We want a robot that washes solar panels for the contractors who now send people up with poles and buckets. Someone stands on the ground with a radio transmitter and drives it over the glass. Water comes through the site's 13 mm hose, at up to 10 bar, and about 2 kg of that hose will hang on the machine. It has to do 1,000 m² an hour, on wet glass tilted up to 20°, over joints up to 20 mm wide between panels. Spread the weight, because cells crack under point loads.

It must stop by itself at the end of a row, forwards or backwards, and stay put on the slope when the power goes. One button has to kill everything. On the steeper roofs it's tied to a safety rope, so give it a tying point good for 4 kN pulled straight back. Two people carry it up, so keep it under 45 kg; it may come apart by hand. For the van, no more than 1.5 m wide and 1.3 m long. Our packs and chargers are 25.2 V lithium. Plan on 200 W average and 3 hours on a charge, with the pack swapped on the roof without tools. It needs IP65, and it will see anything from -20 °C in the van to 50 °C on the roof.

We'd build about 300 a year, at a middle price: it has to earn its keep, but it isn't a toy. We're a sheet-metal and machining shop with good welders. There's money for one small mould at most, and nothing that needs big tooling.

**Design reasoning**

**How wide, how fast, how heavy**

The hourly area sets the machine. A 1,150 mm brush at 19.2 m/min sweeps 1.15 × 19.2 × 60 = 1,325 m²/h, so a quarter of the time is left for turning and overlap. A 1,000 mm brush would sweep 1,152 and leave 13%, which one turn per short row will eat. A second head at the tail would wash both ways, but a head with its roller weighs about 10 kg. I aim at 34 kg for the whole robot, and adding up the pieces I expect nearer 37, still to be weighed. A second head makes that 47 and breaks the limit of 45. So there is one head, in front, with a squeegee behind the brush. I use the heavier figure in all sums below.

Wheels would be simpler than tracks. Four wheels with a patch of perhaps 64 × 20 mm each put the weight on 5,000 mm². Two belts, 64 wide and 385 between wheel centres, offer 49,000 mm². Tracks win on the glass, not on grip: friction asks the same of both.

**Climbing wet glass**

At 20° the weight pulls back with 37.4 × 9.81 × sin 20° = 126 N. I allow 35 N for the brush, 15 for the squeegee and 20 for the hose, 196 N in all. At the belt's 51 mm pitch radius that is 5 N m per track. A 100 W motor gives 0.32 N m × 50 × 0.56 = 9 N m through a 50:1 worm, at 60 rpm. With 32 teeth of 10 mm, that is the 19.2 m/min.

A motor in line with the axle is the obvious layout, but only 137 mm is free per side between the hull's middle and the bearing housing, and a geared motor of this class is about 150 long before its brake. The worm box turns the motor along the hull. At 56% efficiency it doesn't lock, so each has a spring-applied brake: 0.4 × 50 = 20 N m, where standing on the slope asks 3.2.

The tread is the thin margin. The glass is pressed with 345 N, of which the bristles take 50, so climbing needs a friction of 196 / 295 = 0.66. I specify a siped soft tread of 0.75 on wet glass, and that needs a pull test. The squeegee takes weight off the belts too: at 295 - 196 / 0.75 = 34 N the tread would slip, so its press must be measured.

Each drive shaft is 304 in two 6002 bearings. A 400 N wheel load, 50.5 outside the outer bearing, bends the 15 mm journal to 20,200 / 331 = 61 MPa and loads that bearing with 400 × 69 / 18.5 = 1.5 kN. The shoulder's notch makes that some 150 MPa, where 304 stands about 240 in rotating bending; a stainless 6002 of 4.7 kN lasts (4.7 / 1.5)³ = 31 million turns. Drive wheels are cut from solid T10 pulley bar, so we hob no teeth. The idlers are plain drums on a slotted slider with a jack screw. Six acetal rollers per side carry the belt between.

**A dry box between two wet belts**

The hull is a tub of 3 mm 5052, 324 wide, with tabbed cross walls welded in. A moulded body would need the tooling we don't have; laser, brake and TIG suit 300 a year. A 2 mm shell covers the belts and is held by nine screws and the handles' four. No water line enters the hull. Screws through its skin have bonded washers, blind nuts or thread sealant, the drive housings an O-ring and a double-lip seal, and the hatches foam seals.

The rope eye is 8 mm plate, level with the floor so the pull runs in the floor's own plane. Across two 11 mm rims, less the countersinks, 4,000 / 168 = 24 MPa, where 5052 softened by welding yields at about 65. A 0.3 m drop on a rope of 10 kN/m gives 1.9 kN, about half the rating.

**The head**

A motor and belt at the end of the roller would add a case outside the bristles, and so widen the unwashed strip along every panel frame. I put the motor inside the roller: 0.48 × 9 × 0.88 = 3.8 N m at 333 rpm. The price is heat. Its 48 W of loss go through an aluminium sleeve, the mount and the end plate into the hood; at an estimated 0.8 K/W that is about 40 K, or 90 °C on a 50 °C roof, still to be tested. A thermistor stops it at 100 °C. A three-armed hub slides in keyways of the core and carries torque only. The plastic core grows about 4 mm at 50 °C and shrinks 6 at -20 °C, so the left bearing slides 7 each way.

The hood is one folded 2 mm sheet with four ribs and two milled end plates. It hangs on four ring-pull plungers. The upper pair is the pivot; the lower pair runs in curved slots and stops the lift at 18°. Two stop bolts, 64 below the pivot, set the bristles 15 mm into the glass. They share the head's 13.4 N m: 13.4 / 0.064 / 2 = 105 N each.

**Keeping the hose out of the tracks**

A hose fixed to the tail gets driven over in reverse. A 687 mm pole of 25 × 2 square tube swings through 300° on a hollow spindle and carries the hose 310 mm behind the belts when astern. Two screw heads stop it short of the water tubes. With 20 N at the tip, the section at the hose slot sees 8,900 / 752 = 12 MPa; 6063-T6 yields at about 170. A swivel feeds six nozzles in the hood and seven on a rinse bar at the tail.

**Edges, power and leads**

Two ultrasonic switches look down from pods 377 mm ahead of the first belt contact, and two laser switches look down behind the hull. The controller ignores a gap shorter than 30 mm of travel, so 20 mm joints pass when they are crossed within 48° of square. The pods are our one moulding: ASA, with drafted cores. The hose grip in the pole's tip is printed.

The latching button feeds the contactor coil and the brakes, so it cuts every drive and lets the brakes close. Its coiled lead follows the shell when that is lifted. All the head's leads meet in one plug.

**Building and mending it**

Weld hull and shell in jigs, then powder coat. Sensors and sockets go in, then roller frames, drives, wheels and belts; after them the electronics tray, battery, main lid, shell and rear lid. The head is built on the bench and pinned on, and the pole and the water tubes come last. Belts are retensioned under the skirt with the shell on, but changing one means lifting the shell. Opening the main lid means taking the pole's pedestal off and undoing two screws. I accept both as workshop jobs.

**Against the brief**

- 1,000 m²/h: not shown yet. The sweep is 1,325; turns and overlap may take a quarter of the time, and are to be timed on a short row.
- 20° slope: torque met straight up, 5 of 9 N m; turning on the slope adds the tracks' side scrub and is to be tested. Grip to be tested, 0.66 needed of 0.75.
- Joints of 20 mm: missed. The 30 mm filter passes a joint that is crossed nearly square, but one that runs lengthwise under a sensor may read as an edge and stop the robot; to be tested on a row. Each sensor needs a twin 40 mm to its side, and the robot must stop only when both lose the glass. Whether the ultrasonic twins mistake each other's echoes for glass is to be tested too.
- Spread weight: the mean is 367 / 49,000 = 0.0075 MPa; peaks under the rollers are to be tested, against a limit from the panels' makers.
- Stopping at edges: missed when it backs up at a slant, and otherwise to be tested. The tail sensors sit 128 from the middle and the belts reach 245, so a belt's corner can pass the edge first. Each tail pair must move out past 245, no further forward than now: it then leads the belts by 72 mm at any slant, or 67 with the idlers run back. The filter takes 30 of that and leaves 37 to stop in, downhill too.
- Holding without power: brakes met, 20 against 3.2 N m; the tread's grip, 0.43 needed, or 0.49 if the hose pulls downhill with its 20 N, to be tested.
- One button: missed for the water, which runs until the tap at the hose's far end is shut. The button does cut every drive; the brush has no brake and runs down. A slow, spring-closed solenoid valve ahead of the tee, with a strainer before it and fed through the same button, must shut the water off; its coil draws on the pack.
- Rope point, 4 kN: met on the plate, 24 of 65 MPa; the welds are to be proof-loaded.
- Under 45 kg: met, 34 aimed at and 37 expected. The head should come off first, but someone will still carry it whole. The head's 10 kg lie 420 ahead of the hull's middle and the other 27 about over it, so the whole balances near 10 × 420 / 37 = 114 ahead. Handles 123 long, set from the middle forward, would end their grip at 107 and let it hang nose down. These are 180 long, and their grip runs from the middle to 149 ahead. The balance point is to be checked by weighing.
- Size: met, with 1.5 by 1.3 m allowed. 1.22 m wide, 1.30 with the pole square to one side; 1.15 m long with the pole astern.
- 3 hours: 25.2 × 25.6 = 645 Wh, or 3.2 h at 200 W while new. A pack worn by 7% misses 3 h, so it needs 3.5 Ah cells, not 3.2. Three hours leave 645 / 3 - 200 = 15 W for the water valve's coil. With all motors at rated current, 17.5 A, it is 1.5 h, so the average is to be tested.
- 25.2 V packs: the one drawn is 7S, 29.4 V when full. A charger that ends at 25.2 V is for 6S and won't fill it; which ours are must be confirmed.
- 13 mm hose: fits if that is its outside. If it is the bore, the swivel's tail, the pole with its slot, and the grip must grow; the site is to be asked.
- Pack swap without tools: met; swing the pole aside and undo one thumb screw, the strap and the plug.
- 10 bar: met on the ratings. Heat and a slammed tap would leave no margin on parts rated at just that, so tee, union and strainers are brass, and they and the tube are bought for 16 bar at 50 °C. They are to be tested at that temperature, and the water valve must be bought for the same.
- IP65 and -20 to 50 °C: to be tested.
- Tooling: met, one small mould. Price: not costed, which must be done before release.

**Three changes still to draw**

The model that follows has no twin sensors, no tail pairs outside the belts and no water valve with its strainer yet, and all three hold up its release. The twins need holders, leads and inputs on the controller. The tail pairs need mounts outboard of the belts, and leads that let the shell lift off. The valve needs a place clear of the pole's swing and a sealed lead into the hull. Their weight is still to be added. The pack's 3.5 Ah cells change its specification, not its drawing.

design.py (build123d, millimetres) builds the pieces and their assembly, and ends with product, the parts list, where each made piece names the folder of its shop programs. Its other words: bodies: what moves as one, the first standing still; joins: how the copies of a body hold; joints: a tree, each at 0 in the pose drawn; stops: copies that meet at the end of a range; couples: gears, screws, belts and cables; rolls: how it runs on the floor; cables: drawn only; order: each copy with the way it comes from, and how far; show: about six seconds of the product at work; along: threaded on before the wire is fixed; yearly: how many are made in a year; spec: the ratings, loads, sizes and flows of such a product; drives: what moves each axis; tools: tool points with their payload. Part 1 of 5:

FILE: design.py
"""Tracked solar panel washing robot. x to its right, y forward, z up from the glass."""
import functools
import math

from build123d import *


SIDES = (-1, 1)  # left, right
UP, DOWN, FORE, AFT = (0, 0, 1), (0, 0, -1), (0, 1, 0), (0, -1, 0)
ON_BASE = (Align.CENTER, Align.CENTER, Align.MIN)
PITCH = {3: 0.5, 4: 0.7, 5: 0.8, 6: 1.0, 8: 1.25, 12: 1.75}
CLEAR = {3: 3.4, 4: 4.5, 5: 5.5, 6: 6.6, 8: 9.0}
CLINCH_HOLE = {4: 5.4, 5: 6.4, 6: 8.7}
CAP_HEAD = {4: (7, 3), 5: (8.5, 4), 6: (10, 5)}  # diameter, key
G18_D, G18_PITCH, G18_CORE, PORT_DEPTH = 9.73, 0.907, 8.8, 10  # G1/8 water ports, ISO 228
LEAD_IN = 0.5
SEAT_TIGHT, JOURNAL_TIGHT = 0.02, 0.006  # bearing fits N7 and k5, on the diameter
PLASTIC_TIGHT = 0.08  # bearing seats in acetal
BOND_GAP, SLIDING_GAP = 0.03, 0.03  # thin rings are bonded with retaining compound; inner rings that stand still slide on
SEAL_WASHER = 1  # bonded washers under all screws that pass the hull's skin
COVER_T, COVER_R = 2, 2  # all covers: sheet and inside bend radius

# Hull
HULL_T, HULL_R = 3, 4
HULL_X, HULL_REAR, HULL_FRONT, DECK_Z = 162, -255, 253, 176
HULL_Z = 19
WALL_X, FLOOR_Z, WALL_Z = HULL_X - HULL_T, HULL_Z + HULL_T, DECK_Z - HULL_T
STRIP_Y = -105  # middle of the strip between the lids; the bulkhead stands under it
HATCH_X, HATCH_CORNER = 140, 34
MAIN_HATCH, REAR_HATCH = (-72, 228), (-135, -240)  # hinge side, far side
VISOR = [(249, DECK_Z), (249, 189), (299, 171), (332, 167)]
CHEEK_Y, CHEEK_KNEE, CHEEK_Z = 331, 282, (100, 124)
WALL_TAB_X, WALL_TAB_W, WALL_TAB_PLAY = 45, 20, 0.2  # the cross walls stand in slots, which are welded over
LUG_LEG, LUG_T, LUG_W, LUG_HOLE = 20, 3, 20, 8
SIDE_LUG_Y, REAR_LUG_X = (210, 84, -190), (-113, 0, 113)
HANDLE_BRACKET, PUCK_SHELF, SHOULDER_LEG = (5, 78, 56), (3, 72, 50), 30  # sheet, reach, length
GROMMET_HOLE, PANEL_HOLE, PANEL_NUT_H = 9, 20.4, 6  # button, beacon, gland and head socket have M20 x 1.5 necks
EYE_Y, EYE_T, EYE_HOLE, EYE_RIM, EYE_SINK, EYE_TOE = -282, 8, 18, 11, 2, 5  # the safety rope is tied on under the tail
EYE_RATING = 4000  # N: twice the jerk of a 0.3 m drop on a rope of 10 kN/m
BREATHER_AT = (-85, 31)  # vents and drains the battery's bay, through the rear wall

# Shell
SHELL_X, SHELL_REAR, SHELL_FRONT, SHELL_Z = 258, -270, 259, 143
SHELL_UNDER, SHELL_GAP = SHELL_Z - COVER_T, 2  # it lifts off over the lids
SHELL_R_FRONT, SHELL_R_REAR = 20, 28
SKIRT_Z, ARCH_FRONT, ARCH_REAR = 30, (165, 222, 60), (-185, -228, 54)  # each arch: from y, to y, height
SKIRT_BOW, SKIRT_BOW_R = 18, 1300  # between the arches its edge bows up over the rollers' screws
TAIL_X, TAIL_Y, TAIL_R, TAIL_Z = 146, -307, 30, 40
VENTS, VENT_PITCH, VENT_W, VENT_L, VENT_X, VENT_Y = 10, 8, 4, 52, 211, -186
SHELL_HOLE, HANDLE_HOLE = 6, 8  # they take up 1 of the weldments' scatter each way
HANDLE_X, HANDLE_Y, HANDLE_SPAN, HANDLE_FOOT = 227, 75, 180, (42, 18, 2.5)  # a hand fits over the balance point, near y = 114
HANDLE_PIN_X, HANDLE_PIN_H, HANDLE_RISE, HANDLE_GRIP, HANDLE_REST = 213, 12, 27, (13, 12), 8  # raised, the grip stands 32 clear of the shell
PUCK_X, PUCK_Y, PUCK_W, PUCK_H, PUCK_R, PUCK_SEAM = 210, -92, 58, 13, 6, 6
BUTTON_Z, BUTTON_L = 95, 24
TAIL_SENSOR, TAIL_SENSOR_SCREW, SENSOR_SHELF = (22, 8, 14), 7.5, (28, 22, 4)
TAIL_SENSOR_X, TAIL_SENSOR_Y, TAIL_SENSOR_Z = 132, HULL_REAR - SENSOR_SHELF[0] / 2, 59  # it looks down out of the tail, inboard of the belt and ahead of the rope
TAIL_WINDOW = (40, 75)  # the glass lies 52 away; anything nearer or further, or no echo, reads as an edge
TAIL_SOCKETS, TAIL_SOCKET_HOLE, TAIL_PLUG = ((-130, 84), (-140, 110), (130, 84)), 12.4, (19, 14)  # left sensor, button, right sensor

# Lids
LID_X, LID_Z, LID_SKIRT = 163, 189, 12.5
LID_UNDER, LID_GAP = LID_Z - COVER_T, 16
MAIN_LID_L, REAR_LID_L = 335, 132
TAB, TAB_CREASE, TAB_DROOP = [(51, 3), (47, 20), (22, 38)], 1.5, 5  # half width, reach from the crease
HINGE_X, HINGE_W, HINGE_SCREW_X, HINGE_Z, HINGE_OFF, HINGE_OPEN = 95, 34, 12, 180, 4.5, 120
HINGE_DECK_SCREW, HINGE_LID_SCREW_Z = 7.5, 182
LATCH_Y, LATCH_Z, LATCH_BOSS_L, LATCH_SCREW_L, LATCH_CONE = -236, 163, 11, 25, 2  # a thumb screw under the tab bolts the rear lid
LATCH_RIB_L, LATCH_RIB_H, LATCH_RIB_END, LATCH_RIB_T = 200, 18, 7, 4
LATCH_EAR_W, LATCH_EAR_RIM, LATCH_SLOT, LATCH_PLAY = 26, 5, (11, 7), 0.05
LOCK_X, LOCK_Z, LOCK_BOSS_L, LOCK_EAR_Y, LOCK_EAR_W = 70, 155, 22, 225, 26  # two screws under the visor bolt the main lid
BEACON_Y, BEACON_D, BEACON_BASE, BEACON_H, BEACON_STUD = -12, 48, 12, 41, 15

# Tracks: T10 belts, 1090 long
TRACK_X, WHEEL_W, BELT_W = 180, 66, 64  # inner face of the wheels
TEETH, BELT_PITCH, WHEEL_D, TOOTH_DEPTH = 32, 10, 100, 2.5
GAP_DEPTH, GAP_FLOOR, GAP_MOUTH = 2.6, 4.2, 6.6  # between the drive wheel's teeth
GUIDE_W, GUIDE_H, GUIDE_FLANK, GUIDE_PLAY = 13, 6.5, 20, 0.5  # K13 rib inside the belt; it runs in a groove of every wheel and roller
AXLE_Z, DRIVE_Y, IDLER_Y = 58, 188, -197
TRACK_OUT = TRACK_X + WHEEL_W
FLANGE_D, FLANGE_BORE, FLANGE_T, FLANGE_PCD, FLANGE_SCREWS, FLANGE_THREAD = 106, 66, 2, 80, 6, 9
HUB_L, RECESS_D, WINDOW_R, WINDOW_D, FLANGE_PLAY = 40, 58, 29, 25, 0.2
SHAFT_D, JOURNAL_D, COLLAR_D, SHAFT_THREAD = 14, 15, 18, 13
KEY_W, KEY_DEPTH, WHEEL_KEYWAY = 5, 3, SHAFT_D / 2 + 2.3  # DIN 6885
WHEEL_BEARING, IDLER_BEARING, ROLLER_BEARING = (15, 32, 9), (15, 28, 7), (8, 16, 5)  # 6002, 6902, 688
GEARBOX_X, GEARBOX_W, WORM_OFFSET = 112, 50, 25
HOUSING_X = GEARBOX_X + GEARBOX_W / 2
HOUSING_D, HOUSING_PCD, SPIGOT_D, SPIGOT_X, SEAL_D, SEAL_W = 66, 54, 38, 176, 28, 7
O_GROOVE_R, O_GROOVE_W, O_GROOVE_DEPTH = 21.5, 2.5, 1.15  # O-ring 41 x 1.5
DRIVE_FLOAT = 0.5  # the gearbox's pilot stays clear of the bearing, and its hollow shaft of the drive shaft's step
DRIVE_BEARING_X, SHAFT_X = (139 + DRIVE_FLOAT, 158), 88
DRIVE_KEYS = ((112, 36), (199, 28))  # middle and length, DIN 6885 A
IDLER_BEARING_X, IDLER_FLOAT, IDLER_SHOULDER_D = (196, 223), 0.3, 17.4
IDLER_CLIP_X = IDLER_BEARING_X[1] + IDLER_BEARING[2] + IDLER_FLOAT
IDLER_AHEAD, IDLER_BACK = 18, 5  # the idler's travel: the belt's rib passes over the rims at 16.5 ahead; back, it takes up 10 of length
SLIDER_L, SLIDER_T, SLIDER_R, SLIDER_FOOT, SLIDER_END_H, SLIDER_TOP = 92, 8, 4, 30, 26, (28, 16)  # top: length, height over the axle
SLOT_DROP, SLOT_W, SLIDER_SCREW_PITCH = 22, 6.2, 14  # both screws stand low and aft, where a key reaches them under the skirt
SLIDER_SCREW_Y = [IDLER_Y - IDLER_BACK - k * SLIDER_SCREW_PITCH for k in (0, 1)]
SLOT_L = 2 * (IDLER_Y + IDLER_AHEAD - SLIDER_SCREW_Y[1]) + SLOT_W
AXLE_HEAD_D, AXLE_RECESS, SLIDER_BOSS = 24, (24.5, 3.2), (28, 16.5)
JACK_X, JACK_DROP, JACK_THREAD, JACK_BLOCK, JACK_EDGE = HULL_X + SLIDER_T / 2, 12, 12, (28, 16, 6), 7  # its key passes under skirt and rinse bar
JACK_WINDOW = (10, 6)  # room for the screw's tip
JACK_WINDOW_Y = SLIDER_L / 2 - JACK_THREAD - JACK_WINDOW[0] / 2
BRAKE_D, BRAKE_L, GEARBOX_L = 42, 24, 70
BOGIE_Y, BOGIE_PITCH, BOGIE_SPAN = (DRIVE_Y + IDLER_Y) / 2, 99, 44
ROLLER_D, ROLLER_L, PLATE_T = 28, 56, 3
ROLLER_Z = AXLE_Z - WHEEL_D / 2 + TOOTH_DEPTH + ROLLER_D / 2
ROLLER_Y = [BOGIE_Y + k * BOGIE_PITCH + e * BOGIE_SPAN / 2 for k in (1, 0, -1) for e in (1, -1)]
POST_Y, POST_Z, POST_BORE, POST_THREADS = [BOGIE_Y + k * 78 for k in (1, 0, -1)], 80, 8.5, (18, 18)
ROLLER_BORE, ROLLER_AXLE_D, ROLLER_THREAD = 14, 10, 9
ROLLER_FLOAT = 0.5  # each side of each inner ring: the bearings slide on the axle as the acetal grows and shrinks
AXLE_L = WHEEL_W - 2 * PLATE_T
ROLLER_X = TRACK_X + (WHEEL_W - ROLLER_L) / 2

# Head mount
PIVOT_Y, PIVOT_Z, PIN_SPAN, PIN_D, HEAD_LIFT = 294, 116, 40, 8, 18
PLUNGER_THREAD, PIN_L, WELD_NUT_H, WELD_NUT_HOLE, WELD_NUT_COLLAR = 14, 8, 10, 14.8, 1.4  # DIN 929 M12
BRACKET_T, BRACKET_BOLTS = 5, ((211, 105), (238, 124), (238, 78))
BRACKET_CHIN_R = 25  # the squeegee channel swings past this corner as the head lifts
EAR_X, EAR_T, EAR_R, EAR_W, EAR_H = HULL_X + BRACKET_T + 1, 4, 5, 54, 52
EAR_Z, EAR_SCREWS = PIVOT_Z - PIN_SPAN / 2, [(x, z) for x in (22, 46) for z in (-15, 15)]
STOP_X, STOP_Z, STOP_POST_L, STOP_THREADS = 120, 52, 36, (14, 20)  # 64 below the pivot: 105 N on each
PAD_L, PAD_H, PAD_T, PAD_SCREW_X = 52, 15, 10, 18
SOCKET_X, SOCKET_Z, SOCKET_L, PLUG_L, PLUG_D = -22, 132, 22, 42, 20

# Hood
HOOD_X, HOOD_REAR, HOOD_FRONT, HOOD_EAVE, HOOD_Z, HOOD_FACET, HOOD_CROWN_R = 602, 343, 515, 127, 143, 49, 60
HOOD_HEM_REAR, HOOD_HEM_FRONT = 42, 60
HOOD_SLOPE = math.atan2(HOOD_Z - HOOD_EAVE, HOOD_FACET)
END_T, END_RIM, END_PROUD, END_Z, END_POCKET, END_LEAD_IN = 12, 2, 1.5, 20, 6, 1.5
END_X = HOOD_X + END_RIM
END_SCREW_X, END_SCREW_FRONT, END_SCREW_REAR, END_THREAD = 596, (93, 115), (71, 93, 115), 7
END_HOLLOWS, END_HOLLOW_DEPTH, END_HOLLOW_R = ((436, 112, 88, 44), (369, 47, 34, 40), (482, 47, 48, 40)), 9, 8  # y, z, width, height
BAND_Z, BAND_H, BAND_T, RAIL_W, RAIL_WALL, CURTAIN_T, CURTAIN_Z = 77, 20, 2, 15, 2, 2, 3
BAND_SCREW_X, RAIL_TOP_X, RAIL_PILOT = (-540, -324, -108, 108, 324, 540), 548, 2.8
BAND_SCREW_Y, BAND_BLACK_Y = (352, 425, 498), (372, 478)
WIPER_X, WIPER_Y, WIPER_Z, WIPER_H, WIPER_W, WIPER_WALL, BLADE_T, WIPER_BAR_T = 611.5, 316, 52, 20, 10, 2, 3, 4
WIPER_SCREW_X, WIPER_END_X, PAD_X = [134 * (k - 4.5) for k in range(10)], [-555, 555], [s * STOP_X + e * PAD_SCREW_X for s in SIDES for e in SIDES]
WIPER_POST_X = WIPER_END_X + PAD_X
WIPER_POST_Y = WIPER_Y + BLADE_T + WIPER_BAR_T
POD_X, POD_Y, POD_Z, POD_H, POD_D, POD_CAP_D = 334, 565, 100, 78, 34, 36
POD_POST_W, POD_POST_L, POD_ARM_Z, POD_ARM_T, POD_PIN_Y, POD_SCREW_Z = 22, 18, 133, 8, 540, (93, 103)
POD_CAP_R, POD_LIP_R, POD_EAR_W, POD_EAR_Z = 4, 0.6, 16, 18
POD_TOE, POD_TOE_SCREW = (22, RAIL_W, 3), 15
POD_WALL, POD_PIN_HOLE, POD_PIN_DEPTH, POD_SCREW_HOLE, POD_THREAD, POD_SLOT = 2.5, 2.8, 12, 4, 9, 5
SENSOR_D, SENSOR_H, SENSOR_LEAD = 30, 20, 14
EDGE_WINDOW = (60, 130)  # the glass lies 98 away, so a drop of 32 or more reads as an edge, and so does no echo
SENSOR_PLUG_D, SENSOR_PLUG_L, MOTOR_PLUG_D, MOTOR_PLUG_L, MOTOR_PLUG_X = 8, 18, 13, 30, 370
SPLITTER_X, SPLITTER_Y, INLET_HOLE = 53, 362, 14
SPLITTER_HOLE, LEAD_HOLE, RIB_HOLE = PLUG_D + 1, SENSOR_PLUG_D + 1, MOTOR_PLUG_D + 2  # each passes the plug of its lead
RAIL_SLEEVE_D = 8
RIB_X, RIB_T, RIB_CLEAR, RIB_ENDS = (STOP_X, EAR_X + 34), 5, 3, (121, 44)  # behind the stops and the head brackets
MOTOR_RUN_Y, MOTOR_RUN_Z, CLIP_RISE = 358, 113, 4.5  # the leads under the hood

# Brush
BRUSH_Y, BRUSH_Z, BRUSH_D, CORE_D, CORE_BORE = 422, 55, 140, 76, 68  # bristles bend 15 on the glass
CORE_X, TUFT_ROWS, TUFT_PITCH = (-578, 572), 12, 32
CORE_FLOAT = 7  # the PP core grows 4 at 50 C and shrinks 6 at -20 C
MOUNT_D, MOUNT_PCD, MOUNT_X, MOUNT_BORE = 60, 42, 566, 26
MOUNT_SEAT, MOUNT_SINK, MOUNT_THREAD, STUB_T = MOUNT_D + 0.1, 11.4, 12, 11
MOUNT_END = END_X - END_T + END_POCKET
MOUNT_ANGLES, MOTOR_ANGLES, DRAIN_ANGLE = (0, 180, 270), (45, 135, 225, 315), 247.5  # from forward to up
MOUNT_SLOT, DRAIN_D, DRAIN_X = (8, 9), 4, 586  # the motor's lead lies in the slot, and goes on in a channel of the end plate
END_CHANNEL = (90, 14, 30)  # z, width, length
SLEEVE_D, SLEEVE_L, SLEEVE_NECK, SLEEVE_BASE = 60, 100, (55, 20), 3
MOTOR_X = MOUNT_X - SLEEVE_BASE
MOTOR_D, MOTOR_L, MOTOR_SHAFT_D, MOTOR_KEY, MOTOR_KEYWAY = 52, 150, 12, 4, 7.8
MOTOR_HEAD, MOTOR_PILOT, MOTOR_GLAND, MOTOR_SHAFT_L = (8, 7), 5, 10, 25
BRUSH_BEARING, BRUSH_BEARING_X, IDLE_BEARING_X = (55, 72, 9), 574, CORE_X[0]  # 6811
BRUSH_HUB_L, HUB_SCREW_X, HUB_ANGLES, HUB_THREAD = 22, (-562, 560), (15, 135, 255), 7
CORE_KEY_ANGLES, CORE_KEYWAY = [angle + 60 for angle in HUB_ANGLES], (8, 2)  # width and depth, from end to end between the rows of tufts
DRIVE_HUB_X, DRIVE_HUB_D, DRIVE_HUB_PLAY, DRIVE_HUB_LEAD_IN = MOTOR_X - MOTOR_L - MOTOR_SHAFT_L, 28, 0.5, 1

# Water
PIPE_D, PIPE_WALL, PIPE_SEAT, PLUG_HOLE, PLUG_DEPTH = 16, 5, 16.3, CLEAR[8], 14
SPRAY_X, SPRAY_Y, SPRAY_Z = 596, 497, 103
SPRAY_NOZZLE_X = [190 * (k - 2.5) for k in range(6)]
BAR_X, BAR_Y, BAR_Z, BAR_INLET_X, BAR_AIM = 274, -342, 57, 199, 35
BAR_NOZZLE_X = [78 * k for k in range(-3, 4)]
ARM_X, ARM_T, BAR_LUG_T, BAR_LUG_W, BAR_PIN_Y, BAR_PIN_Z, BAR_LUG_SCREW = 168.5, 6, 8, 30, -286, 76, 10  # to bear a knock
TUBE_D, TUBE_X, TUBE_RISE, TUBE_CLIP_Y = 8, 172, 7, (190, -40, -160)  # the run along the right shoulder
BAR_LUG_X = ARM_X + ARM_T + 0.5

# Pole
POLE_Y, POLE_ANGLE, POLE_L, POLE_W, POLE_WALL, POLE_Z = 122, 235, 687, 25, 2, 262  # angle from +x
POLE_SLOT, POLE_SLOT_W, POLE_ROOT, POLE_SCREW_R, TONGUE_L = (242, 332), 16, 19, (31, 51), 42
FRAME_X, FRAME_L, FRAME_WINDOW, SKID_X, SKID_W, SKID_H, SKID_SCREW_Y = 70, 98, (44, 68), 54, 20, 14, 30
DOUBLER_T, DOUBLER_R, DOUBLER_X = 3, 4, 125
PEDESTAL_Z = LID_Z + COVER_T + SKID_H
PEDESTAL_W, PEDESTAL_H, PEDESTAL_FOOT, PEDESTAL_WALL, PEDESTAL_ROOF = 80, 37, 4, 4, 8
PEDESTAL_TOP = PEDESTAL_Z + PEDESTAL_H
PEDESTAL_STOP_R, POLE_SWING = POLE_SCREW_R[0], (105, 405)  # two screw heads stop the pole short of the water tubes
POLE_HUB_D, POLE_HUB_H = 34, 28
POLE_BUSH, POLE_BUSH_FLANGE = (17, 19, 12), (25, 1)  # 100 N on the tip press them with 20 MPa
SPINDLE_SEAT_Z, POLE_CLIP_Z = POLE_Z - POLE_HUB_H / 2 - POLE_BUSH_FLANGE[1], POLE_Z + POLE_HUB_H / 2 + POLE_BUSH_FLANGE[1] + 0.2
HOSE_D, HOSE_BUSH_L, HOSE_RIB_D, HOSE_SCREW, HOSE_PILOT = 13, 36, 12.2, (20, 8), (2.3, 8)
SPINDLE_THREAD, SPINDLE_HEX, SPINDLE_Z = 16, 22, (217, 280)
SWIVEL_Z, SWIVEL_REACH, ELBOW_Z, ELBOW_REACH = 306, 50, 207, 24

# Electrics
BATTERY, BATTERY_Y, BATTERY_Z, BATTERY_SOCKET_X, STRAP_W = (216, 84, 118), -185, 35, 78, 25
PAN_H, PAN_FLARE, PAN_FLARE_ANGLE = 40, 14, 35  # the rim leads the pack in from 8 aside
INLET_X, INLET_Z, GLAND_L, GLAND_THREAD = 130, 104, 24, 15  # the battery lead's gland in the bulkhead
BULKHEAD_GROMMETS = ((-130, 62), (-130, 92), (130, 62))  # their holes pass the plugs of the board
TRAY_Z, TRAY_X, TRAY_NECK, TRAY_Y = 31, 134, 66, (-68, 36, 224)
TRAY_TOP = TRAY_Z + COVER_T
TRAY_SCREWS = ((-60, 30), (124, -18), (-16, -2), (-58, 101), (58, 101), (0, 164))
DRIVER_Y, DRIVER, DRIVER_SCREW_X = (70, 132, 196), (92, 54, 30), 52  # left, right, brush
CONTACTOR_AT, FUSE_AT, BLOCK_AT, RECEIVER_AT = (35, -44), (97, -52), (70, 14), (-8, -40)
CONTACTOR_SCREW, FUSE_SCREW, BLOCK_SCREW = 22, 29, 50
BOARD_AT, BOARD, BOARD_Z, BOARD_HOLE = (-78, -22), (100, 80, 1.6), 41, (45, 35)
BOARD_PLUGS = {  # middle of each keyed header on the board
    "left driver": (-30, 33), "right driver": (-11, 33), "brush driver": (8, 33), "head sensors": (28, 33),
    "left sensor": (-31, -33), "button": (-17, -33), "beacon": (-4, -33), "right sensor": (11, -33), "receiver": (28, -33),
    "supply": (41, 12), "contactor": (41, -12), "left brake": (-42, 14), "right brake": (-42, -8)}


# ---------------------------------------------------------------- sketch and feature helpers
def outline(points, plane=Plane.XY):
    """A sketch through (u, v) corners; a third number rounds that corner."""
    with BuildSketch(plane) as sketch:
        corners = [p[:2] for p in points]
        clockwise = sum((b[0] - a[0]) * (b[1] + a[1]) for a, b in zip(corners, corners[1:] + corners[:1])) > 0
        Polygon(*(corners[::-1] if clockwise else corners), align=None)
        for u, v, radius in (p for p in points if len(p) == 3):
            fillet(sketch.vertices().sort_by_distance((u, v, 0))[0], radius)
    return sketch.sketch


def offset_line(points, by):
    """The line through these corners, moved to its left."""
    ways = [(Vector(b[:2]) - Vector(a[:2])).normalized() for a, b in zip(points, points[1:])]
    lefts = [Vector(-w.Y, w.X) for w in [ways[0], *ways, ways[-1]]]
    return [tuple(Vector(p[:2]) + (a + b) * (by / (1 + a.dot(b))))[:2] for p, a, b in zip(points, lefts, lefts[1:])]


def folded(points, t, plane=Plane.XY):
    """Section of a folded sheet that lies to the left of the points; a third number is that bend's inside radius."""
    near, far = [points[0]], offset_line(points, t)
    for k in range(1, len(points) - 1):
        a, b, c = (Vector(p[:2]) for p in points[k - 1:k + 2])
        turns_left, r = (b - a).cross(c - b).Z > 0, points[k][2]
        near.append((b.X, b.Y, r + t * turns_left))
        far[k] = (*far[k], r + t * (not turns_left))
    return outline([*near, points[-1], *far[::-1]], plane)


def half_section(*points):
    """Section of a turned piece through (radius, z) corners; a third number chamfers that corner."""
    corners = []
    for k, p in enumerate(points):
        here, others = Vector(p[:2]), (points[k - 1], points[(k + 1) % len(points)])
        corners += [tuple(here + (Vector(q[:2]) - here).normalized() * p[2])[:2] for q in others] if len(p) == 3 else [p]
    return outline(corners, Plane.XZ)


def holes(points, along, d, depth):
    with Locations(*[Plane(p, z_dir=along) for p in points]):
        Cylinder(d / 2, depth, align=ON_BASE, mode=Mode.SUBTRACT)


def blind_threads(points, along, d, depth):
    """Tapped holes; the tap drill goes three pitches deeper."""
    core, deep = d - PITCH[d], depth + 3 * PITCH[d]
    holes(points, along, d, depth)
    holes(points, along, core, deep)
    with Locations(*[Plane(Vector(p) + Vector(along) * deep, z_dir=along) for p in points]):
        Cone(core / 2, 0, 0.3 * core, align=ON_BASE, mode=Mode.SUBTRACT)


def seat_r(bearing):
    bore, d, _ = bearing
    return (d - SEAT_TIGHT if d > 2 * bore else d + BOND_GAP) / 2


def journal_r(bearing):
    return (bearing[0] + JOURNAL_TIGHT) / 2


def polar(r, angle, z=0):
    return (r * math.cos(math.radians(angle)), r * math.sin(math.radians(angle)), z)


def at(point, z_way=UP, x_way=None):
    return Plane(point, x_dir=x_way, z_dir=z_way).location


def outward(side, x, y, z):
    """A place on one side with its z pointing away from the robot's middle."""
    return at((side * x, y, z), (side, 0, 0), (0, side, 0))


def inward(side, x, y, z):
    return at((side * x, y, z), (-side, 0, 0), (0, side, 0))


def across(x, y=0, z=0):
    """A place with its z to the right and its x forward."""
    return at((x, y, z), (1, 0, 0), FORE)


def round_brush(x, r, angle):
    return (x, BRUSH_Y + polar(r, angle)[0], BRUSH_Z + polar(r, angle)[1])


def on_facet(y, x=0):
    """The point on the hood's front or rear slope, and its normal."""
    way = 1 if y > BRUSH_Y else -1
    rise = (HOOD_FRONT - y if way > 0 else y - HOOD_REAR) * math.tan(HOOD_SLOPE)
    return Vector(x, y, HOOD_EAVE + rise), Vector(0, way * math.sin(HOOD_SLOPE), math.cos(HOOD_SLOPE))


HOUSING_HOLES = [polar(HOUSING_PCD / 2, 45 + 90 * k)[:2] for k in range(4)]
WALL_NUTS = [*BRACKET_BOLTS, *[(y, AXLE_Z - SLOT_DROP) for y in SLIDER_SCREW_Y]]
WALL_Y = {"front": HULL_FRONT - HULL_T / 2, "rear": HULL_REAR + HULL_T / 2, "bulkhead": STRIP_Y}
FLANGE_HOLES = [polar(FLANGE_PCD / 2, 30 + 360 / FLANGE_SCREWS * k)[:2] for k in range(FLANGE_SCREWS)]
WHEEL_WINDOWS = [polar(WINDOW_R, 360 / FLANGE_SCREWS * k, -FLANGE_T) for k in range(FLANGE_SCREWS)]
SHELL_SCREWS = [(s * (HULL_X + LUG_HOLE), y) for s in SIDES for y in SIDE_LUG_Y] + [(x, HULL_REAR - LUG_HOLE) for x in REAR_LUG_X]
HANDLE_SCREWS = [(s * HANDLE_X, HANDLE_Y + e * HANDLE_SPAN / 2) for s in SIDES for e in SIDES]
HINGE_SCREWS_X = [s * HINGE_X + e * HINGE_SCREW_X for s in SIDES for e in SIDES]
HINGE_Y = {1: STRIP_Y + LID_GAP - HINGE_OFF, -1: STRIP_Y - LID_GAP + HINGE_OFF}  # main lid, rear lid
SKID_SCREWS = [(s * SKID_X, e * SKID_SCREW_Y) for s in SIDES for e in SIDES]
BOARD_SCREWS = [(BOARD_AT[0] + s * BOARD_HOLE[0], BOARD_AT[1] + e * BOARD_HOLE[1]) for s in SIDES for e in SIDES]
UNIT_SCREWS = [(x + s * half, y) for (x, y), half in [*(((0, y), DRIVER_SCREW_X) for y in DRIVER_Y), (CONTACTOR_AT, CONTACTOR_SCREW), (FUSE_AT, FUSE_SCREW), (BLOCK_AT, BLOCK_SCREW)] for s in SIDES]
RAIL_TOP_SCREWS = [(s * x, rise) for x, rise in ((POD_X + POD_POST_W / 2 + POD_TOE_SCREW, POD_TOE[2]), (RAIL_TOP_X, 0)) for s in SIDES]
ANTENNA_LEAD_Y, ANTENNA_LEAD_Z = PUCK_Y + 37, SHELL_Z - 16
BAR_JET = (0, -math.sin(math.radians(BAR_AIM)), -math.cos(math.radians(BAR_AIM)))


# ---------------------------------------------------------------- hull: 5052, welded and powder coated
def wall_slots(z, *walls):
    with Locations(*[(s * WALL_TAB_X, WALL_Y[wall], z) for s in SIDES for wall in walls]):
        Box(WALL_TAB_W + WALL_TAB_PLAY, HULL_T + WALL_TAB_PLAY, HULL_T, align=ON_BASE, mode=Mode.SUBTRACT)


def make_tub():
    under_visor = offset_line(VISOR[::-1], COVER_T)[2::-1]
    (y0, z0), (y1, z1), (y2, z2) = under_visor
    start = HULL_FRONT + 1
    with BuildPart() as tub:
        extrude(folded([(-HULL_X, WALL_Z), (-HULL_X, HULL_Z, HULL_R), (HULL_X, HULL_Z, HULL_R), (HULL_X, WALL_Z)], HULL_T, Plane.XZ.offset(-HULL_FRONT)), HULL_FRONT - HULL_REAR)
        for side in SIDES:
            face = Plane.YZ.offset(min(side * HULL_X, side * WALL_X))
            extrude(outline([(HULL_FRONT, CHEEK_Z[0]), (CHEEK_KNEE, CHEEK_Z[1], 4), (CHEEK_Y, CHEEK_Z[1], 4), (CHEEK_Y, z2 + (z1 - z2) * (y2 - CHEEK_Y) / (y2 - y1) - 0.2), (y1, z1 - 0.2),
                             (start, z0 + (z1 - z0) * (start - y0) / (y1 - y0) - 0.2), (start, WALL_Z), (HULL_FRONT, WALL_Z)], face), HULL_T)
            for d, spots in ((SPIGOT_D + 0.2, [(DRIVE_Y, AXLE_Z)]),
                             (CLEAR[5], [(DRIVE_Y + u, AXLE_Z + v) for u, v in HOUSING_HOLES]),
                             (CLINCH_HOLE[6], WALL_NUTS),
                             (CLEAR[8], [(y, POST_Z) for y in POST_Y]), (GROMMET_HOLE, [(ANTENNA_LEAD_Y, ANTENNA_LEAD_Z)])):
                holes([(side * WALL_X, y, z) for y, z in spots], (side, 0, 0), d, HULL_T)
        holes([(x, y, HULL_Z) for x, y in TRAY_SCREWS], UP, 7.1, HULL_T)  # clinch stand-offs
        wall_slots(HULL_Z, *WALL_Y)
    return tub.part


def cross_wall(*drilled, tabs=(HULL_Z, WALL_Z)):
    with BuildPart() as wall:
        extrude(outline([(-WALL_X, WALL_Z), (-WALL_X, FLOOR_Z, HULL_R), (WALL_X, FLOOR_Z, HULL_R), (WALL_X, WALL_Z)], Plane.XZ), HULL_T / 2, both=True)
        with Locations(*[(s * WALL_TAB_X, 0, z) for s in SIDES for z in tabs]):
            Box(WALL_TAB_W, HULL_T, HULL_T, align=ON_BASE)
        for d, spots in drilled:
            holes([(x, -HULL_T / 2, z) for x, z in spots], FORE, d, HULL_T)
    return wall.part


def make_front_wall():
    return cross_wall((PANEL_HOLE, [(SOCKET_X, SOCKET_Z)]), (CLEAR[8], [(s * STOP_X, STOP_Z) for s in SIDES]), (CLEAR[6], [(s * LOCK_X, LOCK_Z) for s in SIDES]))


def make_lock_boss():
    return sleeve(6, 14, LOCK_BOSS_L, LEAD_IN)


def make_rear_wall():
    return cross_wall((TAIL_SOCKET_HOLE, [*TAIL_SOCKETS, BREATHER_AT]), (CLEAR[6], [(0, LATCH_Z)]))


def make_latch_boss():
    return sleeve(6, 14, LATCH_BOSS_L, LEAD_IN)


def make_rope_eye():
    """Lies level with the floor, which so takes the rope's pull in its own plane. Origin under the hole, which is countersunk to spare the rope."""
    r, base = EYE_HOLE / 2 + EYE_RIM, HULL_REAR - EYE_Y
    tip = r / math.sin(math.radians(45))
    half = tip + base - EYE_TOE
    with BuildPart() as eye:
        extrude(outline([(-half, base), (-half, base - EYE_TOE), (0, -tip, r), (half, base - EYE_TOE), (half, base)]), EYE_T)
        holes([(0, 0, 0)], UP, EYE_HOLE, EYE_T)
        chamfer(edges().filter_by(lambda edge: edge.is_closed), EYE_SINK)
    return eye.part


def make_bulkhead():
    return cross_wall((PANEL_HOLE, [(INLET_X, INLET_Z), *BULKHEAD_GROMMETS]), tabs=[HULL_Z])


def make_deck():
    with BuildPart() as deck:
        extrude(outline([(-HULL_X, HULL_REAR), (HULL_X, HULL_REAR), (HULL_X, HULL_FRONT), (-HULL_X, HULL_FRONT)]), HULL_T)
        for near, far in (MAIN_HATCH, REAR_HATCH):
            right = [(HATCH_X, near, 6), (HATCH_X, far - math.copysign(HATCH_CORNER, far), 6), (HATCH_X - HATCH_CORNER, far, 6)]
            extrude(outline(right + [(-x, y, r) for x, y, r in right[::-1]]), HULL_T, mode=Mode.SUBTRACT)
        holes([(x, HINGE_Y[way] - way * HINGE_DECK_SCREW, 0) for way in SIDES for x in HINGE_SCREWS_X], UP, 3, HULL_T)
        wall_slots(0, "front", "rear")
    return deck.part


def make_visor():
    with BuildPart() as visor:
        extrude(folded([VISOR[3], (*VISOR[2], COVER_R), (*VISOR[1], COVER_R), VISOR[0]], COVER_T, Plane.YZ), HULL_X, both=True)
    return visor.part


def make_shell_lug():
    with BuildPart() as lug:
        extrude(outline([(0, 0), (0, -LUG_LEG), (LUG_T, -LUG_LEG), (LUG_T, -LUG_T), (LUG_LEG, -LUG_T), (LUG_LEG, 0)], Plane.XZ), LUG_W / 2, both=True)
        holes([(LUG_HOLE, 0, 0)], DOWN, CLINCH_HOLE[4], LUG_T)
    return lug.part


def shoulder_angle(size, d, spots):
    """Stands out from the hull under the shell. Origin at the outside of its bend."""
    t, reach, length = size
    with BuildPart() as angle:
        extrude(folded([(reach, 0), (0, 0, t + 1), (0, -SHOULDER_LEG)], t, Plane.XZ), length / 2, both=True)
        fillet(edges().filter_by(Axis.Z).group_by(Axis.X)[-1], 6)
        holes([(x - HULL_X, y, 0) for x, y in spots], DOWN, d, t)
    return angle.part


def make_handle_bracket():
    return shoulder_angle(HANDLE_BRACKET, CLINCH_HOLE[5], [(HANDLE_X, 0)])


def make_antenna_shelf():
    return shoulder_angle(PUCK_SHELF, 10, [(PUCK_X, 0)])


def make_sensor_shelf():
    """Stands out aft from the rear wall, and screens the sensor from the track's spray; +x is aft."""
    half, high = SENSOR_SHELF[0] / 2, SENSOR_SHELF[1] / 2
    with BuildPart() as shelf:
        extrude(outline([(-half, -high), (half, -high, 3), (half, high, 3), (-half, high)]), SENSOR_SHELF[2])
        holes([(e * TAIL_SENSOR_SCREW, 0, 0) for e in SIDES], UP, CLEAR[3], SENSOR_SHELF[2])
    return shelf.part


def make_battery_pan():
    x, y, bend = BATTERY[0] / 2 + 1 + COVER_T, BATTERY[1] / 2 + 1 + COVER_T, COVER_R + COVER_T
    up, out, _ = polar(PAN_FLARE, PAN_FLARE_ANGLE)
    with BuildPart() as pan:
        for half, other, plane in ((x, y, Plane.XZ), (y, x, Plane.YZ)):
            right = [(half, 0, COVER_R), (half, PAN_H, COVER_R), (half + out, PAN_H + up)]
            extrude(folded([(-p[0], *p[1:]) for p in right[::-1]] + right, COVER_T, plane), other - bend - 1, both=True)
        with BuildSketch(Plane.XZ):  # ways for the strap
            with Locations((0, BATTERY_Z - FLOOR_Z - 0.5)):
                SlotOverall(STRAP_W + 6, 5)
            with Locations((0, PAN_H - 8)):
                RectangleRounded(STRAP_W + 6, 2 * PAN_FLARE, 2, align=(Align.CENTER, Align.MIN))
        extrude(amount=y + PAN_FLARE, both=True, mode=Mode.SUBTRACT)
    return pan.part


def make_electronics_tray():
    right = [(TRAY_X, TRAY_Y[0], 5), (TRAY_X, TRAY_Y[1], 5), (TRAY_NECK, TRAY_Y[1], 5), (TRAY_NECK, TRAY_Y[2], 5)]
    with BuildPart() as tray:
        extrude(outline(right + [(-x, y, r) for x, y, r in right[::-1]]), COVER_T)
        for d, spots in ((CLEAR[4], TRAY_SCREWS), (4.2, BOARD_SCREWS), (CLINCH_HOLE[4], UNIT_SCREWS)):
            holes([(x, y, 0) for x, y in spots], UP, d, COVER_T)
    return tray.part


def make_controller_board():
    with BuildPart() as board:
        with BuildSketch():
            Rectangle(*BOARD[:2])
            with GridLocations(2 * BOARD_HOLE[0], 2 * BOARD_HOLE[1], 2, 2):
                Circle(1.6, mode=Mode.SUBTRACT)
        extrude(amount=BOARD[2])
    return board.part


# ---------------------------------------------------------------- shell over the tracks: 5052, welded
def make_shell_top():
    inner = HULL_X + SHELL_GAP
    right = [(TAIL_X, TAIL_Y, TAIL_R), (HULL_X, SHELL_REAR), (SHELL_X, SHELL_REAR, SHELL_R_REAR), (SHELL_X, SHELL_FRONT, SHELL_R_FRONT), (inner, SHELL_FRONT), (inner, HULL_REAR - SHELL_GAP)]
    with BuildPart() as top:
        extrude(outline(right + [(-p[0], *p[1:]) for p in right[::-1]]), COVER_T)
        with BuildSketch():
            with Locations(*[(s * VENT_X, VENT_Y) for s in SIDES]):
                with GridLocations(0, VENT_PITCH, 1, VENTS):
                    SlotOverall(VENT_L, VENT_W)
            with Locations(*[(s * PUCK_X, PUCK_Y) for s in SIDES]):
                RectangleRounded(PUCK_W + 2, PUCK_W + 2, PUCK_R + 1)
        extrude(amount=COVER_T, mode=Mode.SUBTRACT)
        for d, spots in ((SHELL_HOLE, SHELL_SCREWS), (HANDLE_HOLE, HANDLE_SCREWS)):
            holes([(x, y, 0) for x, y in spots], UP, d, COVER_T)
    return top.part


def make_right_skirt():
    path = [(HULL_X, SHELL_REAR), (SHELL_X, SHELL_REAR, SHELL_R_REAR - COVER_T), (SHELL_X, SHELL_FRONT, SHELL_R_FRONT - COVER_T), (HULL_X + BRACKET_T + SHELL_GAP, SHELL_FRONT)]
    (f0, f1, front_z), (r0, r1, rear_z) = ARCH_FRONT, ARCH_REAR
    with BuildPart() as skirt:
        extrude(folded(path, COVER_T, Plane.XY.offset(SKIRT_Z)), SHELL_UNDER - SKIRT_Z)
        extrude(outline([(SHELL_REAR - 1, 0), (SHELL_FRONT + 1, 0), (SHELL_FRONT + 1, front_z), (f1, front_z, 30), (f0, SKIRT_Z, 60),
                         ((f0 + r0) / 2, SKIRT_Z + SKIRT_BOW, SKIRT_BOW_R), (r0, SKIRT_Z, 60), (r1, rear_z, 30), (SHELL_REAR - 1, rear_z)], Plane.YZ), SHELL_X + 1, mode=Mode.SUBTRACT)
        holes([(BAR_LUG_X + BAR_LUG_T / 2, SHELL_REAR, BAR_PIN_Z + e * BAR_LUG_SCREW) for e in SIDES], FORE, CLEAR[4], COVER_T)
    return skirt.part


def make_left_skirt():
    return mirror(make_right_skirt(), Plane.YZ)


def make_tail_wall():
    r = TAIL_R - COVER_T
    with BuildPart() as wall:
        extrude(folded([(-HULL_X, SHELL_REAR), (-TAIL_X, TAIL_Y, r), (TAIL_X, TAIL_Y, r), (HULL_X, SHELL_REAR)], COVER_T, Plane.XY.offset(TAIL_Z)), SHELL_UNDER - TAIL_Z)
        holes([(0, TAIL_Y, BUTTON_Z)], FORE, PANEL_HOLE, COVER_T)
    return wall.part


# ---------------------------------------------------------------- lids: origin on top, at the middle of the hinged edge; +y away from it
def lid(length, tab=(), drilled=()):
    bend, close = COVER_R + COVER_T, COVER_T + 0.3
    with BuildPart() as pan:
        extrude(folded([(LID_X, -LID_SKIRT), (LID_X, 0, COVER_R), (-LID_X, 0, COVER_R), (-LID_X, -LID_SKIRT)], COVER_T, Plane.XZ.offset(-length + bend)), length - 2 * bend)
        extrude(folded([(length, -LID_SKIRT), (length, 0, COVER_R), (0, 0, COVER_R), (0, -LID_SKIRT)], COVER_T, Plane.YZ), LID_X - bend, both=True)
        with Locations(*[(s * (LID_X - COVER_T / 2), length / 2, -LID_SKIRT) for s in SIDES]):  # the skirts reach on to close the corners
            Box(COVER_T, length - 2 * close, LID_SKIRT - bend, align=ON_BASE)
        with Locations(*[(0, y, -LID_SKIRT) for y in (COVER_T / 2, length - COVER_T / 2)]):
            Box(2 * (LID_X - close), COVER_T, LID_SKIRT - bend, align=ON_BASE)
        if tab:
            root, crease, (half, stub) = length - bend - 1, length + TAB_CREASE, tab[0]
            droop = Plane((0, crease, 0), x_dir=(1, 0, 0), z_dir=(0, *polar(1, 90 - TAB_DROOP)[:2]))
            with Locations((0, root + 10, -LID_SKIRT)):
                Box(2 * (half + COVER_T), 20, LID_SKIRT, align=ON_BASE, mode=Mode.SUBTRACT)
            extrude(folded([tuple(droop.from_local_coords((0, stub, 0)))[1:], (crease, 0, COVER_R), (root, 0)], COVER_T, Plane.YZ), half, both=True)
            right = [tab[0], *[(x, y, 5) for x, y in tab[1:]]]
            extrude(outline(right + [(-p[0], *p[1:]) for p in right[::-1]], droop), -COVER_T)
        holes([(x, 0, HINGE_LID_SCREW_Z - LID_Z) for x in HINGE_SCREWS_X], FORE, CLEAR[3], COVER_T)
        for d, spots in drilled:
            holes([(x, y - STRIP_Y - LID_GAP, 0) for x, y in spots], DOWN, d, COVER_T)
    return pan.part


def make_main_lid():
    return lid(MAIN_LID_L, drilled=[(CLEAR[5], [(x, POLE_Y + y) for x, y in SKID_SCREWS]), (PANEL_HOLE, [(0, BEACON_Y)])])


def make_rear_lid():
    return lid(REAR_LID_L, TAB)


def make_latch_rib():
    """Stiffens the rear lid along its seal, which pushes back with up to 240 N.
    The latch screw's cone draws the ear down, and its shank then bears 145 N. Origin on the top edge."""
    end, ear = LATCH_RIB_L / 2, LATCH_EAR_W / 2
    sill = LATCH_Z - LID_UNDER - 3 - LATCH_PLAY  # the slot's lower edge, which bears on the M6 screw
    right = [(end, 0), (end, -LATCH_RIB_END, 3), (ear, -LATCH_RIB_H, 5), (ear, sill - LATCH_EAR_RIM, 5)]
    with BuildPart() as rib:
        extrude(outline(right + [(-p[0], *p[1:]) for p in right[::-1]]), LATCH_RIB_T)
        with BuildSketch():
            with Locations((0, sill + LATCH_SLOT[1] / 2)):
                SlotOverall(*LATCH_SLOT)
        extrude(amount=LATCH_RIB_T, mode=Mode.SUBTRACT)
    return rib.part


def make_lid_doubler():
    """Spreads the pole's load under the main lid; the lock screws pass through its two ears. Origin on top, under the pole."""
    front, eye = LOCK_EAR_Y - POLE_Y, LOCK_Z - LID_UNDER
    half = front - DOUBLER_R - DOUBLER_T - 2
    with BuildPart() as plate:
        with BuildSketch():
            RectangleRounded(2 * DOUBLER_X, 2 * half, 12)
            RectangleRounded(70, 130, 12, mode=Mode.SUBTRACT)
            with Locations(*[(s * (DOUBLER_X - 31), 0) for s in SIDES]):
                RectangleRounded(34, 110, 12, mode=Mode.SUBTRACT)
            with Locations(*SKID_SCREWS):
                Circle(CLEAR[5] / 2, mode=Mode.SUBTRACT)
        extrude(amount=-DOUBLER_T)
        for side in SIDES:
            extrude(folded([(front, eye - 9), (front, 0, DOUBLER_R), (half, 0)], DOUBLER_T, Plane.YZ.offset(side * LOCK_X)), LOCK_EAR_W / 2, both=True)
        with BuildSketch(Plane.XZ.offset(-front)):
            with Locations(*[(s * LOCK_X, eye) for s in SIDES]):
                SlotOverall(11, 7.5)
        extrude(amount=DOUBLER_T, mode=Mode.SUBTRACT)
    return plate.part


# ---------------------------------------------------------------- running gear: z along each axle, outward
def guide_groove(r, z, sunk):
    """Corners of the groove for the belt's rib, round z. sunk: how far inside the belt's band this rim runs."""
    slope, deep = math.tan(math.radians(GUIDE_FLANK)), GUIDE_H + GUIDE_PLAY
    mouth, floor = (GUIDE_W / 2 + GUIDE_PLAY - depth * slope for depth in (sunk, deep))
    return [(r, z - mouth), (r + sunk - deep, z - floor), (r + sunk - deep, z + floor), (r, z + mouth)]

def wheel_section(d, bore):
    """Corners of a wheel with a spigot for each flange, before its groove is cut."""
    r, spigot, low, high = d / 2, (FLANGE_BORE - FLANGE_PLAY) / 2, -FLANGE_T, WHEEL_W + FLANGE_T
    return [(bore[0][0], low, LEAD_IN), (spigot, low, LEAD_IN), (spigot, 0), (r, 0), (r, WHEEL_W), (spigot, WHEEL_W), (spigot, high, LEAD_IN), (bore[-1][0], high, LEAD_IN), *bore[::-1]]


def idler_bore():
    """A recess from each side, and between them two seats, each with its shoulder."""
    seat, recess, wide = (IDLER_BEARING[1] - SEAT_TIGHT) / 2, RECESS_D / 2, IDLER_BEARING[2]
    low, high = (x - TRACK_X for x in IDLER_BEARING_X)
    return [(recess, low), (seat, low, LEAD_IN), (seat, low + wide), (seat - 1, low + wide), (seat - 1, high), (seat, high), (seat, high + wide, LEAD_IN), (recess, high + wide)]


IDLER_D = WHEEL_D - 2 * TOOTH_DEPTH
DRIVE_SECTION = wheel_section(WHEEL_D, [(SHAFT_D / 2, HUB_L), (RECESS_D / 2, HUB_L)])
IDLER_SECTION = wheel_section(IDLER_D, idler_bore())
DRIVE_GROOVE, IDLER_GROOVE = guide_groove(WHEEL_D / 2, WHEEL_W / 2, 0), guide_groove(IDLER_D / 2, WHEEL_W / 2, TOOTH_DEPTH)
ROLLER_GROOVE = guide_groove(ROLLER_D / 2, ROLLER_L / 2, TOOTH_DEPTH)


def wheel(section, groove):
    with BuildPart() as pulley:
        revolve(half_section(*section), Axis.Z)
        revolve(half_section(*groove), Axis.Z, mode=Mode.SUBTRACT)
        holes(WHEEL_WINDOWS, UP, WINDOW_D, WHEEL_W + 2 * FLANGE_T)
        blind_threads([(x, y, 0) for x, y in FLANGE_HOLES], UP, 4, FLANGE_THREAD)
        blind_threads([(x, y, WHEEL_W) for x, y in FLANGE_HOLES], DOWN, 4, FLANGE_THREAD)
    return pulley.part


def pulley_bar():
    """Catalogue pulley bar T10, 32 teeth: solid, with its teeth hobbed to size by its maker."""
    with BuildSketch() as section:
        Circle(WHEEL_D / 2)
        with PolarLocations(WHEEL_D / 2, TEETH):
            Polygon((-GAP_DEPTH, -GAP_FLOOR / 2), (0, -GAP_MOUTH / 2), (0, GAP_MOUTH / 2), (-GAP_DEPTH, GAP_FLOOR / 2), align=None, mode=Mode.SUBTRACT)
    return section.sketch


def make_drive_wheel():
    with BuildPart() as pulley:
        add(wheel(DRIVE_SECTION, DRIVE_GROOVE))
        extrude(pulley_bar(), 2 * WHEEL_W, both=True, mode=Mode.INTERSECT)
        with Locations((0, 0, -FLANGE_T)):
            Box(WHEEL_KEYWAY, KEY_W, HUB_L + FLANGE_T, align=(Align.MIN, Align.CENTER, Align.MIN), mode=Mode.SUBTRACT)
    return pulley.part


def make_idler_wheel():
    """The belt's teeth run on its plain rim. A key reaches the slider's screws through its windows. At 50 C its seats still grip with 0.01."""
    return wheel(IDLER_SECTION, IDLER_GROOVE)


def make_wheel_flange():
    with BuildPart() as ring:
        with BuildSketch():
            Circle(FLANGE_D / 2)
            Circle(FLANGE_BORE / 2, mode=Mode.SUBTRACT)
            with Locations(*FLANGE_HOLES):
                Circle(CLEAR[4] / 2, mode=Mode.SUBTRACT)
        extrude(amount=FLANGE_T)
    return ring.part


def make_bearing_housing():
    seat, body, end = seat_r(WHEEL_BEARING), WALL_X - HOUSING_X, SPIGOT_X - HOUSING_X
    floor = DRIVE_BEARING_X[1] + WHEEL_BEARING[2] - HOUSING_X
    with BuildPart() as housing:
        revolve(half_section((seat, 0, LEAD_IN), (HOUSING_D / 2, 0, LEAD_IN), (HOUSING_D / 2, body, 1), (SPIGOT_D / 2, body), (SPIGOT_D / 2, end, 1), (SEAL_D / 2, end, LEAD_IN),
                             (SEAL_D / 2, end - SEAL_W), (12.5, end - SEAL_W), (12.5, floor), (seat, floor)), Axis.Z)
        with BuildSketch(Plane.XY.offset(body)):
            Circle(O_GROOVE_R + O_GROOVE_W / 2)
            Circle(O_GROOVE_R - O_GROOVE_W / 2, mode=Mode.SUBTRACT)
        extrude(amount=-O_GROOVE_DEPTH, mode=Mode.SUBTRACT)
        holes([(x, y, 0) for x, y in HOUSING_HOLES], UP, CLEAR[5], body)
    return housing.part


def circlip_groove(r, z, depth=0.35, width=1.1):
    """Corners of a DIN 471 groove that begins at z."""
    return [(r, z), (r - depth, z), (r - depth, z + width), (r, z + width)]


def make_drive_shaft():
    seat, journal = SHAFT_D / 2 - 0.01, journal_r(WHEEL_BEARING)
    step, collar, shoulder, end = (x - SHAFT_X for x in (HOUSING_X - 1 + DRIVE_FLOAT, DRIVE_BEARING_X[1] + WHEEL_BEARING[2], TRACK_X - FLANGE_T, TRACK_X + HUB_L - 0.5))
    with BuildPart() as shaft:
        revolve(half_section((0, 0), (seat, 0, 1), (seat, step), (journal, step, 0.3), *circlip_groove(journal, DRIVE_BEARING_X[0] - SHAFT_X - 1.1), (journal, collar),
                             (COLLAR_D / 2, collar, 1), (COLLAR_D / 2, shoulder, LEAD_IN), (seat, shoulder), (seat, end, 1), (0, end)), Axis.Z)
        with BuildSketch(Plane.YZ.offset(SHAFT_D / 2 - KEY_DEPTH)):
            for x, length in DRIVE_KEYS:
                with Locations((0, x - SHAFT_X)):
                    SlotOverall(length, KEY_W, rotation=90)
        extrude(amount=KEY_W, mode=Mode.SUBTRACT)
        blind_threads([(0, 0, end)], DOWN, 6, SHAFT_THREAD)
    return shaft.part


def sleeve(bore, d, length, edge=0.3):
    with BuildPart() as tube:
        revolve(half_section((bore / 2, 0), (d / 2, 0, edge), (d / 2, length, edge), (bore / 2, length)), Axis.Z)
    return tube.part


def make_bearing_spacer():
    return sleeve(JOURNAL_D + 0.5, 20, DRIVE_BEARING_X[1] - DRIVE_BEARING_X[0] - WHEEL_BEARING[2])


def slider_outline():
    end, top = SLIDER_L / 2, SLIDER_TOP[0] / 2
    right = [(end, -SLIDER_FOOT), (end, SLIDER_END_H - SLIDER_FOOT), (top, SLIDER_TOP[1])]
    return outline([(s * u, v, SLIDER_R) for s in SIDES for u, v in right[::s]])


def make_idler_slider():
    """Origin on the axle. It is the same both ways, and so fits either side of the robot."""
    with BuildPart() as slider:
        extrude(slider_outline(), SLIDER_T)
        with BuildSketch():
            with Locations((0, -SLOT_DROP)):
                SlotOverall(SLOT_L, SLOT_W)
            with Locations(*[(e * JACK_WINDOW_Y, -JACK_DROP) for e in SIDES]):
                SlotOverall(*JACK_WINDOW)
        extrude(amount=SLIDER_T, mode=Mode.SUBTRACT)
        Cylinder(SLIDER_BOSS[0] / 2, SLIDER_BOSS[1], align=ON_BASE)
        holes([(0, 0, 0)], UP, COLLAR_D, SLIDER_BOSS[1])
        holes([(0, 0, 0)], UP, *AXLE_RECESS)
        for e in SIDES:
            holes([(e * SLIDER_L / 2, -JACK_DROP, JACK_X - HULL_X)], (-e, 0, 0), 4, JACK_THREAD + JACK_WINDOW[1] / 2)
    return slider.part


def make_idler_axle():
    shank, journal, head = COLLAR_D / 2 + 0.02, (IDLER_BEARING[0] - SLIDING_GAP) / 2, AXLE_RECESS[1]  # 0.04 tight in the slider
    neck, boss, shoulder, clip = IDLER_SHOULDER_D / 2, SLIDER_BOSS[1], IDLER_BEARING_X[0] - HULL_X, IDLER_CLIP_X - HULL_X
    with BuildPart() as axle:
        revolve(half_section((0, 0.2), (AXLE_HEAD_D / 2, 0.2, LEAD_IN), (AXLE_HEAD_D / 2, head), (shank, head), (shank, boss), (neck, boss + 1), (neck, shoulder, 0.2), (journal, shoulder),
                             *circlip_groove(journal, clip, 0.34), (journal, clip + 4, LEAD_IN), (0, clip + 4)), Axis.Z)
    return axle.part


def make_jack_block():
    """Stands out past the hull's rear corner. Its screw, turned from astern, draws the idler back; the slider's two screws then clamp the setting.
    Keys reach all three under the skirt, with the shell on."""
    with BuildPart() as block:
        with Locations((JACK_EDGE, 0, 0)):
            Box(*JACK_BLOCK, align=(Align.MAX, Align.CENTER, Align.MIN))
        holes([(0, 0, 0)], UP, CLEAR[4], JACK_BLOCK[2])
    return block.part
